**Keyring with self-closing gate, short chain and tag**

**Who and why**
- For people who move keys and charms between bags daily and dislike prying open split rings.
- Sold as a gold-look fashion accessory; it carries no safety load.

**The product**
- A round ring with a gate that opens by thumb and shuts itself. A short chain for a charm and a small flat tag hang below it.

**Size**
- Ring: at most 36 mm outside, at least 20 mm inside.
- Hanging length: at most 80 mm, with the charm at least 30 mm below the ring.
- Mass: at most 15 g.

**Must fit**
- Straps and loops up to 4 mm thick, through the gate.
- A charm's ring of 2 mm wire, on the chain's free end.
- A brand mark of 8 × 4 mm, on either side of the tag.

**Use**
- Opening force at mid-gate: 0.5 N to start, never over 4 N.
- Shuts from any position, for 10,000 openings.
- No gap over 0.2 mm in the shut ring, so that it doesn't nip hair or thread.

**Strength**
- 50 N tug on the charm.
- 10 N tug on the tag.
- 30 N thumb anywhere on the fully open gate.

**Environment**
- Pockets, handbags, rain and sweat. The gold look lasts two years.

**Business**
- 20,000 a year.
- Factory cost at most €2.50, assembled.

---

**What the thumb and the tug ask for**

Two loads size this keyring. The 50 N tug runs from whatever holds the ring, through the ring and the chain, to the charm. The 30 N thumb is worse than it looks: at the gate's tip, 20 mm from the hinge, it makes 600 N mm, which a stop inside a slim ring must take. The closing force has to be strong enough to start at 0.5 N and weak enough to stay below 4 N.

**A gate that swings inward**

One option is a sliding segment, as in a necklace clasp. It needs a curved channel, which neither a drill nor a straight die slide can make, so the ring would be built up from tube. That doesn't suit €2.50.

A hinged gate needs only straight holes. If it swung outward, a key pulling on it would open it. Swinging inward, the same pull presses it onto its shut stop. The hinge sits low on the right and the seam high on the right, so a loaded strap settles at the top, on the unbroken part.

The ring is 32.5 mm outside with a round 4.4 mm section, leaving 23.7 mm inside. At 30° of swing only 3.2 mm opens between the nose and the gate's back, too little for a 4 mm strap. At 45° there is 6.7 mm there and 5.5 mm between the gate's tip and the far side of the ring.

**Finding room for the spring**

A torsion spring round the hinge pin is the obvious choice. The ring is 4.2 mm thick at the pin. With two 1.2 mm cheeks, 1.8 mm remains. Three coils of 0.4 mm wire take 1.2 mm and leave a 0.6 mm tongue. The thumb load puts about 210 N on the pin, or 210 / (1.33 × 0.6) = 260 MPa in that tongue, beyond zinc's yield of about 250 MPa.

So the spring goes into the ring body, in a straight 2.1 mm bore reaching 11.2 mm from the pivot, and the tongue can be 1.6 mm thick. The bore leaves walls of about 0.55 mm on the inner side and 0.5 mm at its floor. In a 4 mm section the floor's wall would fall below 0.3 mm. A 6 mm section would make the ring alone weigh about 16 g. That settles 4.4 mm.

The coil is 2 mm outside, of 0.4 mm stainless wire with 12.25 active coils. At a shear modulus of 70 GPa its rate is 70,000 × 0.4⁴ / (8 × 1.6³ × 12.25) = 4.5 N/mm. It is 9.25 mm long free and 7.95 mm fitted, so it pushes with 5.8 N shut and, after another 1.2 mm, 11 N open. The open coil then sees about 1,000 MPa with the curvature factor, near half the wire's strength. It is therefore preset, and a stronger spring has no room.

**A heel that never loses its leverage**

The coil's end would scrape on the gate, so a bought 2 mm hardened stainless ball rides between them. It bears on a heel shaped as a cam, with a lever of 1.55 mm at every angle. The gate therefore has no dead centre where it could hang open. Without friction, mid-gate force is 5.8 × 1.55 / 11 = 0.8 N to start and 1.6 N fully open. Grease in the bore and a bonded dry lubricant on the ball keep friction down.

The pivot lies 0.65 mm outside the section's centre line. That leaves more of the section on the inner side, where the heel and the open stop sit. The stop is a pair of flat shoulders, one each side of the heel.

**A seam that finds its own centre**

The tongue needs play in its fork, and over the gate's length this lets the tip wander by an estimated 0.8 mm to each side. A plain step would shut visibly out of line. A V rib on the body's nose, 2.4 mm wide at its root, enters a matching seat in the gate. It catches 1.2 mm of wander to each side and is also the shut stop. The leads beside it stand 0.1 mm apart, so that the V's flanks decide where the gate rests.

**Chain, tag and the links that can't be welded**

The chain is bought welded and plated by the metre, in 1.4 mm stainless wire with 4.3 mm openings, and cut into lengths of six links. A seventh link joins it to an eyelet under the ring. Welding that link in place would burn the gold, so it is bent from wire and its ends butt. With the joint to one side, 50 N gives 50 × 2.85 / 0.269 + 32 = 560 MPa, or 680 MPa with curvature. Half-hard stainless, yielding above 750 MPa, stays shut; soft wire wouldn't.

The tag hangs beside the chain on a jump ring of 0.8 mm wire, also half-hard. It is brass, 12.5 × 4.6 × 0.8 mm.

**What 20,000 a year and €2.50 decide**

Milling the fork, nose and cam from brass would take several set-ups per piece. Zinc die casting forms them in one shot, and this volume spreads the cost of the dies. Body and gate part in the ring's middle plane, with one slide each: for the body's fork and bore pilot, and for the gate's V seat. Nose, cheeks and fork get 0.5° of draft. The spring bore and rivet holes are drilled in jigs. Both castings are tumbled, polished, copper plated to seal the zinc, then plated with white bronze and gilded.

The rivet is cold headed from stainless wire, with a knurl at its rear end. An upset rivet would mark the finished gold and could pinch the tongue. The spring is machine coiled, the two open rings are bent from wire, and the tag is pierced and blanked from strip.

**Putting it together**

Spring and ball drop into the bore through the fork, with a dab of grease. The gate goes in open, presses the ball back and is rolled shut on its heel. With a shim beside the tongue, the rivet is pressed in from behind, plain end first. Then the end link is twisted open, threaded through chain and eyelet and closed, and the jump ring likewise through tag and eyelet.

**Check against the brief**

The model doesn't yet have a cover for the notch beside the hinge, a closer fork root or a seal for the spring bore. These hold up its release.

- Ring size: met, 32.5 mm outside and 23.7 mm inside.
- Hanging length and charm position: met, 70 mm and 36 mm below the ring.
- Mass: met, about 11 g.
- 4 mm strap: met, 5.5 mm at the tightest place.
- 2 mm charm ring: met; the last link has 4.3 − 1.4 = 2.9 mm free.
- Mark of 8 × 4 mm: met; the tag is 4.6 mm wide, with 10.1 mm below its hole.
- Starting force: met, 0.8 N before friction, which only adds to it.
- Force fully open: to be tested, estimated at 3 N greased. On a bare ball it may reach 5 to 8 N once the heel runs dry, a miss. That is why the ball has a bonded dry lubricant, at the cost of a coating step. It must be tested for 10,000 openings with the grease washed out.
- Shutting from any position, and 10,000 openings: to be tested. The closing torque is small, 9 N mm, and the friction at ball and pin has to be worked out against it.
- Gap of 0.2 mm: missed. Beside the hinge, the notch between the open stop's shoulders is 2.4 mm wide at the ring's inner face when the gate is shut, and can nip as the gate opens. The seams at nose and cheeks are narrow enough: 0.1 mm at the parting line and, with 0.5° of draft, 0.1 + 2 × 2.2 × tan 0.5° = 0.14 mm on the crown. At 2° of draft the cheeks' gap would reach 0.25 mm, and the nose's, with 0.2 mm of play, 0.35 mm. At the fork's root the seam is 1.45 − 1.25 = 0.2 mm, which the rivet's play can widen past the limit, so the root must be drawn closer to the tongue. A gate arriving 0.8 mm off line lifts one edge by about 2.2 × 0.8 / 20 = 0.09 mm, and pin play and plating take more, so plated samples must show that it still shuts. The notch must be covered without weakening the open stop; how has to be worked out, and it will add cost.
- 50 N tug: met. The end link is the weakest piece, at 680 MPa against 750 MPa. Only its skin comes that near: the whole section gives way at 750 × 1.4³ / 6 = 343 N mm, and the tug makes 143 N mm. The ring's unbroken side sees 50 × 14.05 / 8.4 + 3 = 87 MPa, about 100 MPa with curvature.
- 10 N tug on the tag: met. The jump ring sees about 640 MPa with curvature, against the same 750 MPa; it is the first piece to give if the tag snags harder.
- 30 N thumb: to be tested. The stop shoulders, about 1.3 mm² in all, see an estimated 185 MPa from the tip.
- Rain and sweat: to be tested. Plating hardly reaches into the spring bore, where wet zinc can corrode against the stainless steel and jam the ball. A way to seal the bore must be found before release.
- Two years of gold: to be tested. The gold is only about 0.3 µm thick, and keys will rub it; a thicker layer or a clear coat over it has to be decided on. Nickel laid bare can give a rash, so white bronze lies under the gold instead, at a somewhat higher plating cost.
- €2.50: not costed. Die casting, bought chain and ball, and assembly without welding or upsetting serve it, but the sum, with dies and notch cover, is needed before release.

design.py (build123d, millimetres) builds the pieces and their assembly, and ends with product, the parts list, where each made piece names the folder of its shop programs. Its other words: bodies: what moves as one, the first standing still; joins: how the copies of a body hold; joints: a tree, each at 0 in the pose drawn; stops: copies that meet at the end of a range; followers: pushed along until they touch; springs: their two ends; order: each copy with the way it comes from, and how far; show: about six seconds of the product at work; stands: false if it is held, hung or bolted down; slack: loose by nature, but captive; in_place: wound, tied or threaded where it sits; carries: the load of its use; yearly: how many are made in a year; spec: the ratings, loads, sizes and flows of such a product; turn: leaves its place by turning.

FILE: design.py
from math import cos, radians, sin, sqrt, tan

from build123d import *


# Ring and gate lie in XY about the ring's centre, with the eyelet toward -Y.
RING_OD = 32.5
SECTION = 4.4
RING_R = (RING_OD - SECTION) / 2
DRAFT = 0.5

# Nose: a step between two leads.
NOSE_AT = Vector(8.7, 10.4)
STEP_L, STEP_ANGLE, STEP_R = 1.8, -35, 1.5
INNER_LEAD, OUTER_LEAD, LEAD_L = 12, -4, 7
NOSE_PLAY = 0.1  # at the leads and under the V, so that only its flanks touch
VEE_W, VEE_DEPTH = 2.4, 1.1  # a V across the step centres the gate and is its shut stop
VEE_FLOOR = 7  # its floor slopes as the gate's tip moves

# Hinge: X of its frame points out of the ring, Y along the spring toward the gate.
PIVOT_R, PIVOT_ANGLE = 14.7, -37.5
CHEEK_R = 2.3
HINGE_PLAY = 0.1
SWING = 45
TONGUE_T, BOSS_R = 1.6, 1.25
PIVOT_HOLE = 1.4  # in tongue and cheeks
SLOT_W, SLOT_DRAFT, ROOT_DEPTH = 1.75, 0.5, 1.45  # the width is at the fork's root
HEEL_T, HEEL_ARM = 0.7, 1.55  # a cam with the same leverage through the whole swing
SLIT_W, SLIT_DEPTH = 1, 2.7  # for the heel, between the two shoulders that stop the gate
SLIT_R = 1.9  # the slit runs round the pivot, so that the open heel clears the bore's lip
BORE_D, BORE_DEPTH = 2.1, 11.2  # depth from the pivot
BORE_OFFSET, BORE_TILT = 0.35, 20
PILOT_D, PILOT_DEPTH, PILOT_DRAFT = 1.7, 7, 2  # cored to lead the drill
DRILL_POINT = 118

RIVET_D = 1.33
KNURL_D, KNURL_L, KNURL_LEAD = 1.5, 0.7, 0.1
RIVET_L, RIVET_DOME = 4, 0.3  # its ends lie just under the ring's face and are not polished away
BALL_D, BALL_DROP = 2, 2.45  # the pusher, and its centre from the pivot when shut
SPRING_OD, SPRING_WIRE, SPRING_COILS, SPRING_FREE = 2, 0.4, 12.25, 9.25
BALL_SEAT = sqrt((BALL_D / 2) ** 2 - (SPRING_OD / 2 - SPRING_WIRE) ** 2)
SPRING_FITTED = BORE_DEPTH - BALL_DROP - BALL_SEAT

LINK_ID, LINK_WIRE = 4.3, 1.4
LINK_R = (LINK_ID + LINK_WIRE) / 2
LINK_TWISTS = (-70, 52, -45, 45, -45, 34, -24)
LINK_PLAY = 0.02
LINK_PITCH = LINK_ID - LINK_PLAY
WIRE_ARC = 359  # end link and jump ring are butted
JUMP_OD, JUMP_WIRE = 6.4, 0.8
JUMP_R = (JUMP_OD - JUMP_WIRE) / 2
JUMP_SEAT, JUMP_LEAN, JUMP_TWIST = 54, 22, -72
JUMP_PLAY = 0.1  # in the eyelet and in the tag

EYELET_DROP, EYELET_W = 20.5, 1.6
EYELET_R = (LINK_ID + EYELET_W) / 2
NECK_W, NECK_BLEND = 2.7, 0.3
EYELET_T, NECK_T = 2.2, 2.1  # deep against a sideways knock
SEAT_LIFT = 0.1  # a ring rides on the two edges of the eyelet's bore

TAG_L, TAG_W = 12.5, 4.6
TAG_T = 0.8
TAG_SHOULDER_R, TAG_CORNER_R = 1.8, 0.5
TAG_HOLE, TAG_HOLE_DOWN = 1.5, 1.6
TAG_LEAN = 5.5


def polar(length, angle):
    return Vector(length * cos(radians(angle)), length * sin(radians(angle)))


EYELET = Vector(0, -EYELET_DROP)
PIVOT = polar(PIVOT_R, PIVOT_ANGLE)
HINGE = Plane(PIVOT, x_dir=polar(1, PIVOT_ANGLE - BORE_TILT), z_dir=(0, 0, 1))
BORE = Plane(PIVOT - HINGE.x_dir * BORE_OFFSET, x_dir=HINGE.x_dir, z_dir=HINGE.y_dir)
STOP_ANGLE = 180 + BORE_TILT + SWING / 2  # of the body's shoulder


def gate_window(nose_play):
    """The outline that parts the gate from the body: the step at the nose, and a line through the pivot."""
    inner_shift, outer_shift = (nose_play / sin(radians(lead - STEP_ANGLE)) for lead in (INNER_LEAD, OUTER_LEAD))
    crest = NOSE_AT - polar(STEP_L / 2 + inner_shift, STEP_ANGLE)
    foot = NOSE_AT + polar(STEP_L / 2 - outer_shift, STEP_ANGLE)
    inner, outer = (PIVOT + HINGE.x_dir * x for x in (-SECTION, SECTION))
    with BuildSketch() as window:
        Polygon(inner, outer, (RING_OD, 0), foot + polar(LEAD_L, OUTER_LEAD), foot, crest,
                crest - polar(LEAD_L, INNER_LEAD), align=None)
        fillet(window.vertices().sort_by_distance(NOSE_AT)[:2], STEP_R)
    return window.sketch


def nose_vee(floor_play):
    """A rib on the body's step, and its seat in the gate's."""
    foot = NOSE_AT + polar(STEP_L / 2, STEP_ANGLE)
    with BuildPart() as vee:
        with BuildSketch(Plane(NOSE_AT, x_dir=polar(1, STEP_ANGLE + 90), z_dir=polar(1, STEP_ANGLE))):
            Polygon((-VEE_DEPTH, 0), (VEE_DEPTH, -VEE_W), (VEE_DEPTH, VEE_W), align=None)
        extrude(amount=1.5 * STEP_L, both=True)
        split(bisect_by=Plane(foot, z_dir=polar(1, VEE_FLOOR + 90)).offset(floor_play))
    return vee.part


def swing_room():
    """A wedge on the pivot's inner side, between the flat shoulders of gate and body that meet as the open stop."""
    with BuildSketch(HINGE) as wedge:
        Polygon((0, 0), polar(SECTION, STOP_ANGLE - SWING), polar(SECTION, STOP_ANGLE), align=None)
    return wedge.sketch


def fork_slot(reach=2 * SECTION):
    """What the die's slide forms: the room between the cheeks, the heel's slit and the spring bore's pilot."""
    back, mouth = (SLOT_W / 2 + (y + ROOT_DEPTH) * tan(radians(SLOT_DRAFT)) for y in (-SECTION, reach))
    root, stop = polar(ROOT_DEPTH, BORE_TILT - 90), polar(SECTION, STOP_ANGLE)
    outer = root + polar(SECTION, BORE_TILT)
    with BuildPart() as slot:
        with BuildSketch():
            Polygon(stop, (0, 0), root, outer, (outer.X, reach), (stop.X, reach), align=None)
            Circle(ROOT_DEPTH)
        extrude(amount=SECTION, both=True)
        with BuildSketch(Plane.YZ):
            Polygon((-SECTION, back), (-SECTION, -back), (reach, -mouth), (reach, mouth), align=None)
        extrude(amount=2 * SECTION, both=True, mode=Mode.INTERSECT)
        with BuildSketch():
            Rectangle(-stop.X, SLIT_DEPTH, align=Align.MAX)
            Circle(SLIT_R)
        extrude(amount=SLIT_W / 2, both=True)
        with BuildSketch(Plane.XZ):
            with Locations((-BORE_OFFSET, 0)):
                Circle(PILOT_D / 2)
        extrude(amount=PILOT_DEPTH, taper=PILOT_DRAFT)
    return HINGE * slot.part


def ring_casting():
    """The C with nose, fork and eyelet, as it leaves the die."""
    window, vee, wedge, slot = gate_window(NOSE_PLAY), nose_vee(NOSE_PLAY), swing_room(), fork_slot()
    with BuildPart() as casting:
        with BuildSketch():
            Rectangle(RING_OD + SECTION, RING_OD + SECTION)
            add(window, mode=Mode.SUBTRACT)
        extrude(amount=SECTION, taper=DRAFT)
        extrude(wedge, SECTION, mode=Mode.SUBTRACT)
        with Locations(HINGE.offset(SECTION / 2)):
            Cone(CHEEK_R, CHEEK_R - SECTION * tan(radians(DRAFT)), SECTION)
        mirror(about=Plane.XY)
        add(vee)
        Torus(RING_R, SECTION / 2, mode=Mode.INTERSECT)
        with BuildSketch(Plane.XZ.offset(RING_R)):
            SlotOverall(NECK_W, NECK_T)
        extrude(amount=EYELET_DROP - EYELET_R - RING_R)
        fillet(casting.edges(Select.NEW), NECK_BLEND)
        with BuildSketch(Plane.XZ.offset(EYELET_DROP)):
            with Locations((EYELET_R, 0)):
                SlotOverall(EYELET_T, EYELET_W, rotation=90)
        revolve(axis=Axis(EYELET, (0, 0, 1)))
        add(slot, mode=Mode.SUBTRACT)
    return casting.part


def make_ring_body():
    """The casting with its spring bore and rivet hole."""
    casting = ring_casting()
    with BuildPart() as body:
        add(casting)
        with BuildSketch(HINGE.shift_origin(BORE.origin)):
            point = BORE_D / 2 / tan(radians(DRILL_POINT / 2))
            Polygon((0, SECTION), (0, -BORE_DEPTH - point), (BORE_D / 2, -BORE_DEPTH), (BORE_D / 2, SECTION), align=None)
        revolve(axis=Axis(BORE.origin, BORE.z_dir), mode=Mode.SUBTRACT)
        with Locations(PIVOT):
            Hole(PIVOT_HOLE / 2)
    return body.part


def heel_point(opening):
    """Where the heel touches the ball when the gate is so many degrees open."""
    ball = Vector(-BORE_OFFSET, -BALL_DROP - HEEL_ARM * radians(opening))
    thrust = (Vector(-HEEL_ARM, 0) - ball).normalized()
    return (ball + thrust * BALL_D / 2).rotate(Axis.Z, -opening)


def make_gate(drilled=True):
    """The rest of the ring, with a V seat at its tip and a tongue whose heel drives the ball back."""
    window, vee, wedge = gate_window(0), nose_vee(0), swing_room()
    with BuildPart() as gate:
        with BuildSketch():
            add(window)
            with Locations(PIVOT):
                Circle(CHEEK_R + HINGE_PLAY, mode=Mode.SUBTRACT)
        extrude(amount=SECTION, taper=DRAFT)
        with BuildSketch(HINGE):
            root = polar(BOSS_R, BORE_TILT - 90)
            Polygon((0, 0), root, root + polar(SECTION, BORE_TILT), (0, SECTION), (-SECTION, SECTION), (-SECTION, 0),
                    align=None)
        extrude(amount=TONGUE_T / 2)
        extrude(wedge, SECTION, mode=Mode.SUBTRACT)
        with BuildSketch(HINGE):
            Circle(BOSS_R)
        extrude(amount=TONGUE_T / 2)
        with BuildSketch(HINGE):
            with BuildLine():
                cam = Spline([heel_point(opening) for opening in range(-15, SWING + 20, 5)])
                Polyline(cam @ 1, (-SECTION, BOSS_R), (0, 0), cam @ 0)
            make_face()
        extrude(amount=HEEL_T / 2)
        mirror(about=Plane.XY)
        Torus(RING_R, SECTION / 2, rotation=(0, 0, 180), mode=Mode.INTERSECT)
        add(vee, mode=Mode.SUBTRACT)
        if drilled:
            with Locations(PIVOT):
                Hole(PIVOT_HOLE / 2)
    return gate.part


def rivet_dome(diameter, side):
    """The arc from the middle of the rivet's front (1) or rear (-1) end to its rim."""
    return Edge.make_tangent_arc((0, side * RIVET_L / 2), (1, 0), (diameter / 2, side * (RIVET_L / 2 - RIVET_DOME)))


def make_rivet():
    """A drive rivet: its straight knurl grips the rear cheek, and nothing is upset."""
    rear, front = rivet_dome(KNURL_D, -1), rivet_dome(RIVET_D, 1)
    with BuildPart() as rivet:
        with BuildSketch(Plane.XZ):
            with BuildLine():
                add([rear, front])
                knurl_end = rear @ 1 + Vector(0, KNURL_L)
                Polyline(rear @ 1, knurl_end, (RIVET_D / 2, knurl_end.Y + KNURL_LEAD), front @ 1)
                Line(front @ 0, rear @ 0)
            make_face()
        revolve(axis=Axis.Z)
    return rivet.part


def make_pusher():
    """A greased bearing ball on the spring's end."""
    with BuildPart() as pusher:
        Sphere(BALL_D / 2)
    return pusher.part


def make_spring():
    with BuildPart() as spring:
        with BuildSketch():
            Circle(SPRING_OD / 2)
            Circle(SPRING_OD / 2 - SPRING_WIRE, mode=Mode.SUBTRACT)
        extrude(amount=SPRING_FITTED)
    return spring.part


def wire_ring(radius, wire, arc=WIRE_ARC):
    """A ring about Z, with its joint on +X."""
    with BuildPart() as ring:
        with BuildSketch(Plane.XZ):
            with Locations((radius, 0)):
                Circle(wire / 2)
        revolve(axis=Axis.Z, revolution_arc=arc)
    return ring.part


def make_chain_link():
    """One link of welded chain that is sold by the metre."""
    return wire_ring(LINK_R, LINK_WIRE, 360)


def make_end_link():
    """Joins the chain to the eyelet."""
    return wire_ring(LINK_R, LINK_WIRE)


def make_jump_ring():
    return wire_ring(JUMP_R, JUMP_WIRE)


def make_tag():
    with BuildPart() as tag:
        with BuildSketch() as outline:
            with Locations((0, TAG_HOLE_DOWN - TAG_L / 2)):
                Rectangle(TAG_W, TAG_L)
            fillet(outline.vertices().group_by(Axis.Y)[-1], TAG_SHOULDER_R)
            fillet(outline.vertices().group_by(Axis.Y)[0], TAG_CORNER_R)
            Circle(TAG_HOLE / 2, mode=Mode.SUBTRACT)
        extrude(amount=TAG_T / 2, both=True)
    return tag.part


LINKS = range(1, len(LINK_TWISTS) + 1)
HUNG = Location((0, 0, EYELET_DROP - SEAT_LIFT + len(LINKS) * LINK_PITCH + LINK_ID / 2 + LINK_WIRE), (90, 0, 0))
JUMP_TOP = EYELET + polar((LINK_ID - JUMP_WIRE) / 2 - SEAT_LIFT - JUMP_PLAY, JUMP_SEAT - 90)
JUMP_CENTRE = JUMP_TOP + polar(JUMP_R, JUMP_LEAN - 90)
JUMP_FOOT = JUMP_TOP + polar(2 * JUMP_R, JUMP_LEAN - 90)
TAG_AT = JUMP_FOOT + polar((TAG_HOLE - JUMP_WIRE) / 2 - JUMP_PLAY, JUMP_LEAN - 90)


def on_chain(pitches):
    return EYELET - Vector(0, pitches * LINK_PITCH - SEAT_LIFT)


def hung(point):
    return list((HUNG * Pos(point)).position)


if __name__ == "__main__":
    link = make_chain_link()
    link_places = [Location(on_chain(n), (0, twist, 90)) for n, twist in zip(LINKS, LINK_TWISTS)]
    assembly = Compound(children=[
        HUNG * make_ring_body(),  # Ring body-1
        HUNG * make_gate(),  # Gate-1
        HUNG * Pos(PIVOT) * make_rivet(),  # Rivet-1
        HUNG * BORE.offset(-BORE_DEPTH).location * make_spring(),  # Spring-1
        HUNG * BORE.offset(-BALL_DROP).location * make_pusher(),  # Pusher-1
        HUNG * link_places[0] * make_end_link(),  # End link-1
        *[HUNG * place * link for place in link_places[1:]],  # Chain link
        HUNG * Location(JUMP_CENTRE, JUMP_LEAN) * Rot(0, JUMP_TWIST, 180) * make_jump_ring(),  # Jump ring-1
        HUNG * Location(TAG_AT, TAG_LEAN) * make_tag(),  # Tag-1
    ])

BORE_WAY = [BORE.z_dir.X, 0, BORE.z_dir.Y]
PUSHER_STROKE = HEEL_ARM * radians(SWING)
CHAIN = [f"Chain link-{n}" for n in LINKS[:-1]]

product = {
    "name": "Spring-gate keyring with chain and tag",
    "yearly": 20000,
    "pieces": {
        "Ring body": {"folder": "ring_body", "material": "zinc", "finish": "gold"},  # alloy ZP5
        "Gate": {"folder": "gate", "material": "zinc", "finish": "gold"},  # alloy ZP5
        "Rivet": {"folder": "rivet", "material": "stainless steel 304", "finish": "gold"},
        "Spring": {"folder": "spring", "material": "stainless spring steel 301", "finish": "stainless steel"},
        # The ball is coated with a bonded dry lubricant.
        "Pusher": {"bought": f"BALL {BALL_D}", "material": "stainless steel 420", "finish": "stainless steel"},
        "Chain link": {"bought": f"round-link chain {LINK_WIRE} x {LINK_ID}, welded and gold plated, cut to length",
                       "material": "stainless steel 304", "finish": "gold"},
        "End link": {"folder": "end_link", "material": "stainless steel 304", "finish": "gold"},
        "Jump ring": {"folder": "jump_ring", "material": "stainless steel 304", "finish": "gold"},
        "Tag": {"folder": "tag", "material": "brass C260", "finish": "gold"},
    },
    "bodies": {
        "ring": ["Ring body-1", "Rivet-1", "Spring-1"],
        "gate": ["Gate-1"],
        "pusher": ["Pusher-1"],
        **{f"link {n}": [copy] for n, copy in zip(LINKS, ["End link-1", *CHAIN])},
        "jump ring": ["Jump ring-1"],
        "tag": ["Tag-1"],
    },
    "joins": [["Rivet-1", "Ring body-1", "press"]],
    "joints": [
        {"name": "gate", "type": "hinge", "on": "ring", "moves": "gate", "at": hung(PIVOT),
         "axis": [0, -1, 0], "range": [0, SWING]},
        {"name": "pusher", "type": "slide", "on": "ring", "moves": "pusher", "at": hung(BORE.offset(-BALL_DROP).origin),
         "axis": BORE_WAY, "range": [-PUSHER_STROKE, 0]},
        *[{"name": f"link {n}", "type": "ball", "on": f"link {n - 1}" if n > 1 else "ring", "moves": f"link {n}",
           "at": hung(on_chain(n - 0.5)), "axis": [0, -1, 0], "slack": True} for n in LINKS],
        {"name": "jump ring", "type": "ball", "on": "ring", "moves": "jump ring", "at": hung(JUMP_TOP),
         "axis": [0, -1, 0], "slack": True},
        {"name": "tag", "type": "ball", "on": "jump ring", "moves": "tag", "at": hung(TAG_AT),
         "axis": [0, -1, 0], "slack": True},
    ],
    "stops": [{"joint": "gate", "at": end, "between": ["Gate-1", "Ring body-1"]} for end in (0, SWING)],
    "followers": [{"joint": "pusher", "between": ["Pusher-1", "Gate-1"], "toward": 1}],
    "springs": [{"copy": "Spring-1", "from": ["ring", hung(BORE.offset(-BORE_DEPTH).origin)],
                 "to": ["pusher", hung(BORE.offset(SPRING_FITTED - BORE_DEPTH).origin)]}],
    "order": [
        {"put": ["Ring body-1"]},
        {"put": ["Spring-1"], "from": BORE_WAY, "travel": 14},
        {"put": ["Pusher-1"], "from": BORE_WAY, "travel": 12},  # with a dab of grease, which the bore keeps
        # The gate goes in open, presses the ball back against the spring, and is rolled shut on its heel.
        {"put": ["Gate-1"], "turn": {"at": hung(PIVOT - HINGE.x_dir * HEEL_ARM), "axis": [0, -1, 0], "angle": SWING},
         "path": [[-2, 0, 5], [0, -10, 0]]},
        # The rivet is pressed in from behind, while a shim beside the tongue keeps the fork open.
        {"put": ["Rivet-1"], "from": [0, 1, 0], "travel": 8},
        # The chain comes linked, welded and plated from the chain mill, and is only cut to length.
        {"group": "chain", "steps": [{"put": [copy], "in_place": "threaded"} for copy in CHAIN]},
        {"put": ["@chain"], "from": [0, 0, -1], "travel": 10},
        {"put": ["End link-1"], "in_place": "opened"},
        {"put": ["Tag-1"], "from": [1, 0, 0], "travel": 10},
        {"put": ["Jump ring-1"], "in_place": "opened"},
    ],
    "show": [
        {"move": {"gate": SWING}, "seconds": 1.5},
        {"move": {"gate": SWING}, "seconds": 0.7},
        {"move": {"gate": 0}, "seconds": 0.4},
        {"move": {**{f"link {n}.turn": -4 for n in LINKS}, "jump ring.turn": 8, "tag.turn": 15}, "seconds": 1.2},
        {"move": {**{f"link {n}.turn": 3 for n in LINKS}, "jump ring.turn": 12, "tag.turn": 10}, "seconds": 1.2},
        {"move": {**{f"link {n}.turn": 0 for n in LINKS}, "jump ring.turn": 0, "tag.turn": 0}, "seconds": 1},
    ],
    "stands": False,  # it hangs by the ring
    "carries": [{"on": [CHAIN[-1]], "newtons": 5}],  # a charm or a bunch of keys
    "spec": {
        "size": [RING_OD, None, 70],
        "grams": 11,
        "work": [{"drive": "gate", "by": "finger", "out": "gate", "travel": SWING}],
        "loads": [{"on": CHAIN[-1], "newtons": 50, "way": [0, 0, -1]},  # a tug
                  {"joint": "gate", "newtons": 30}],  # a thumb against the open stop
    },
}
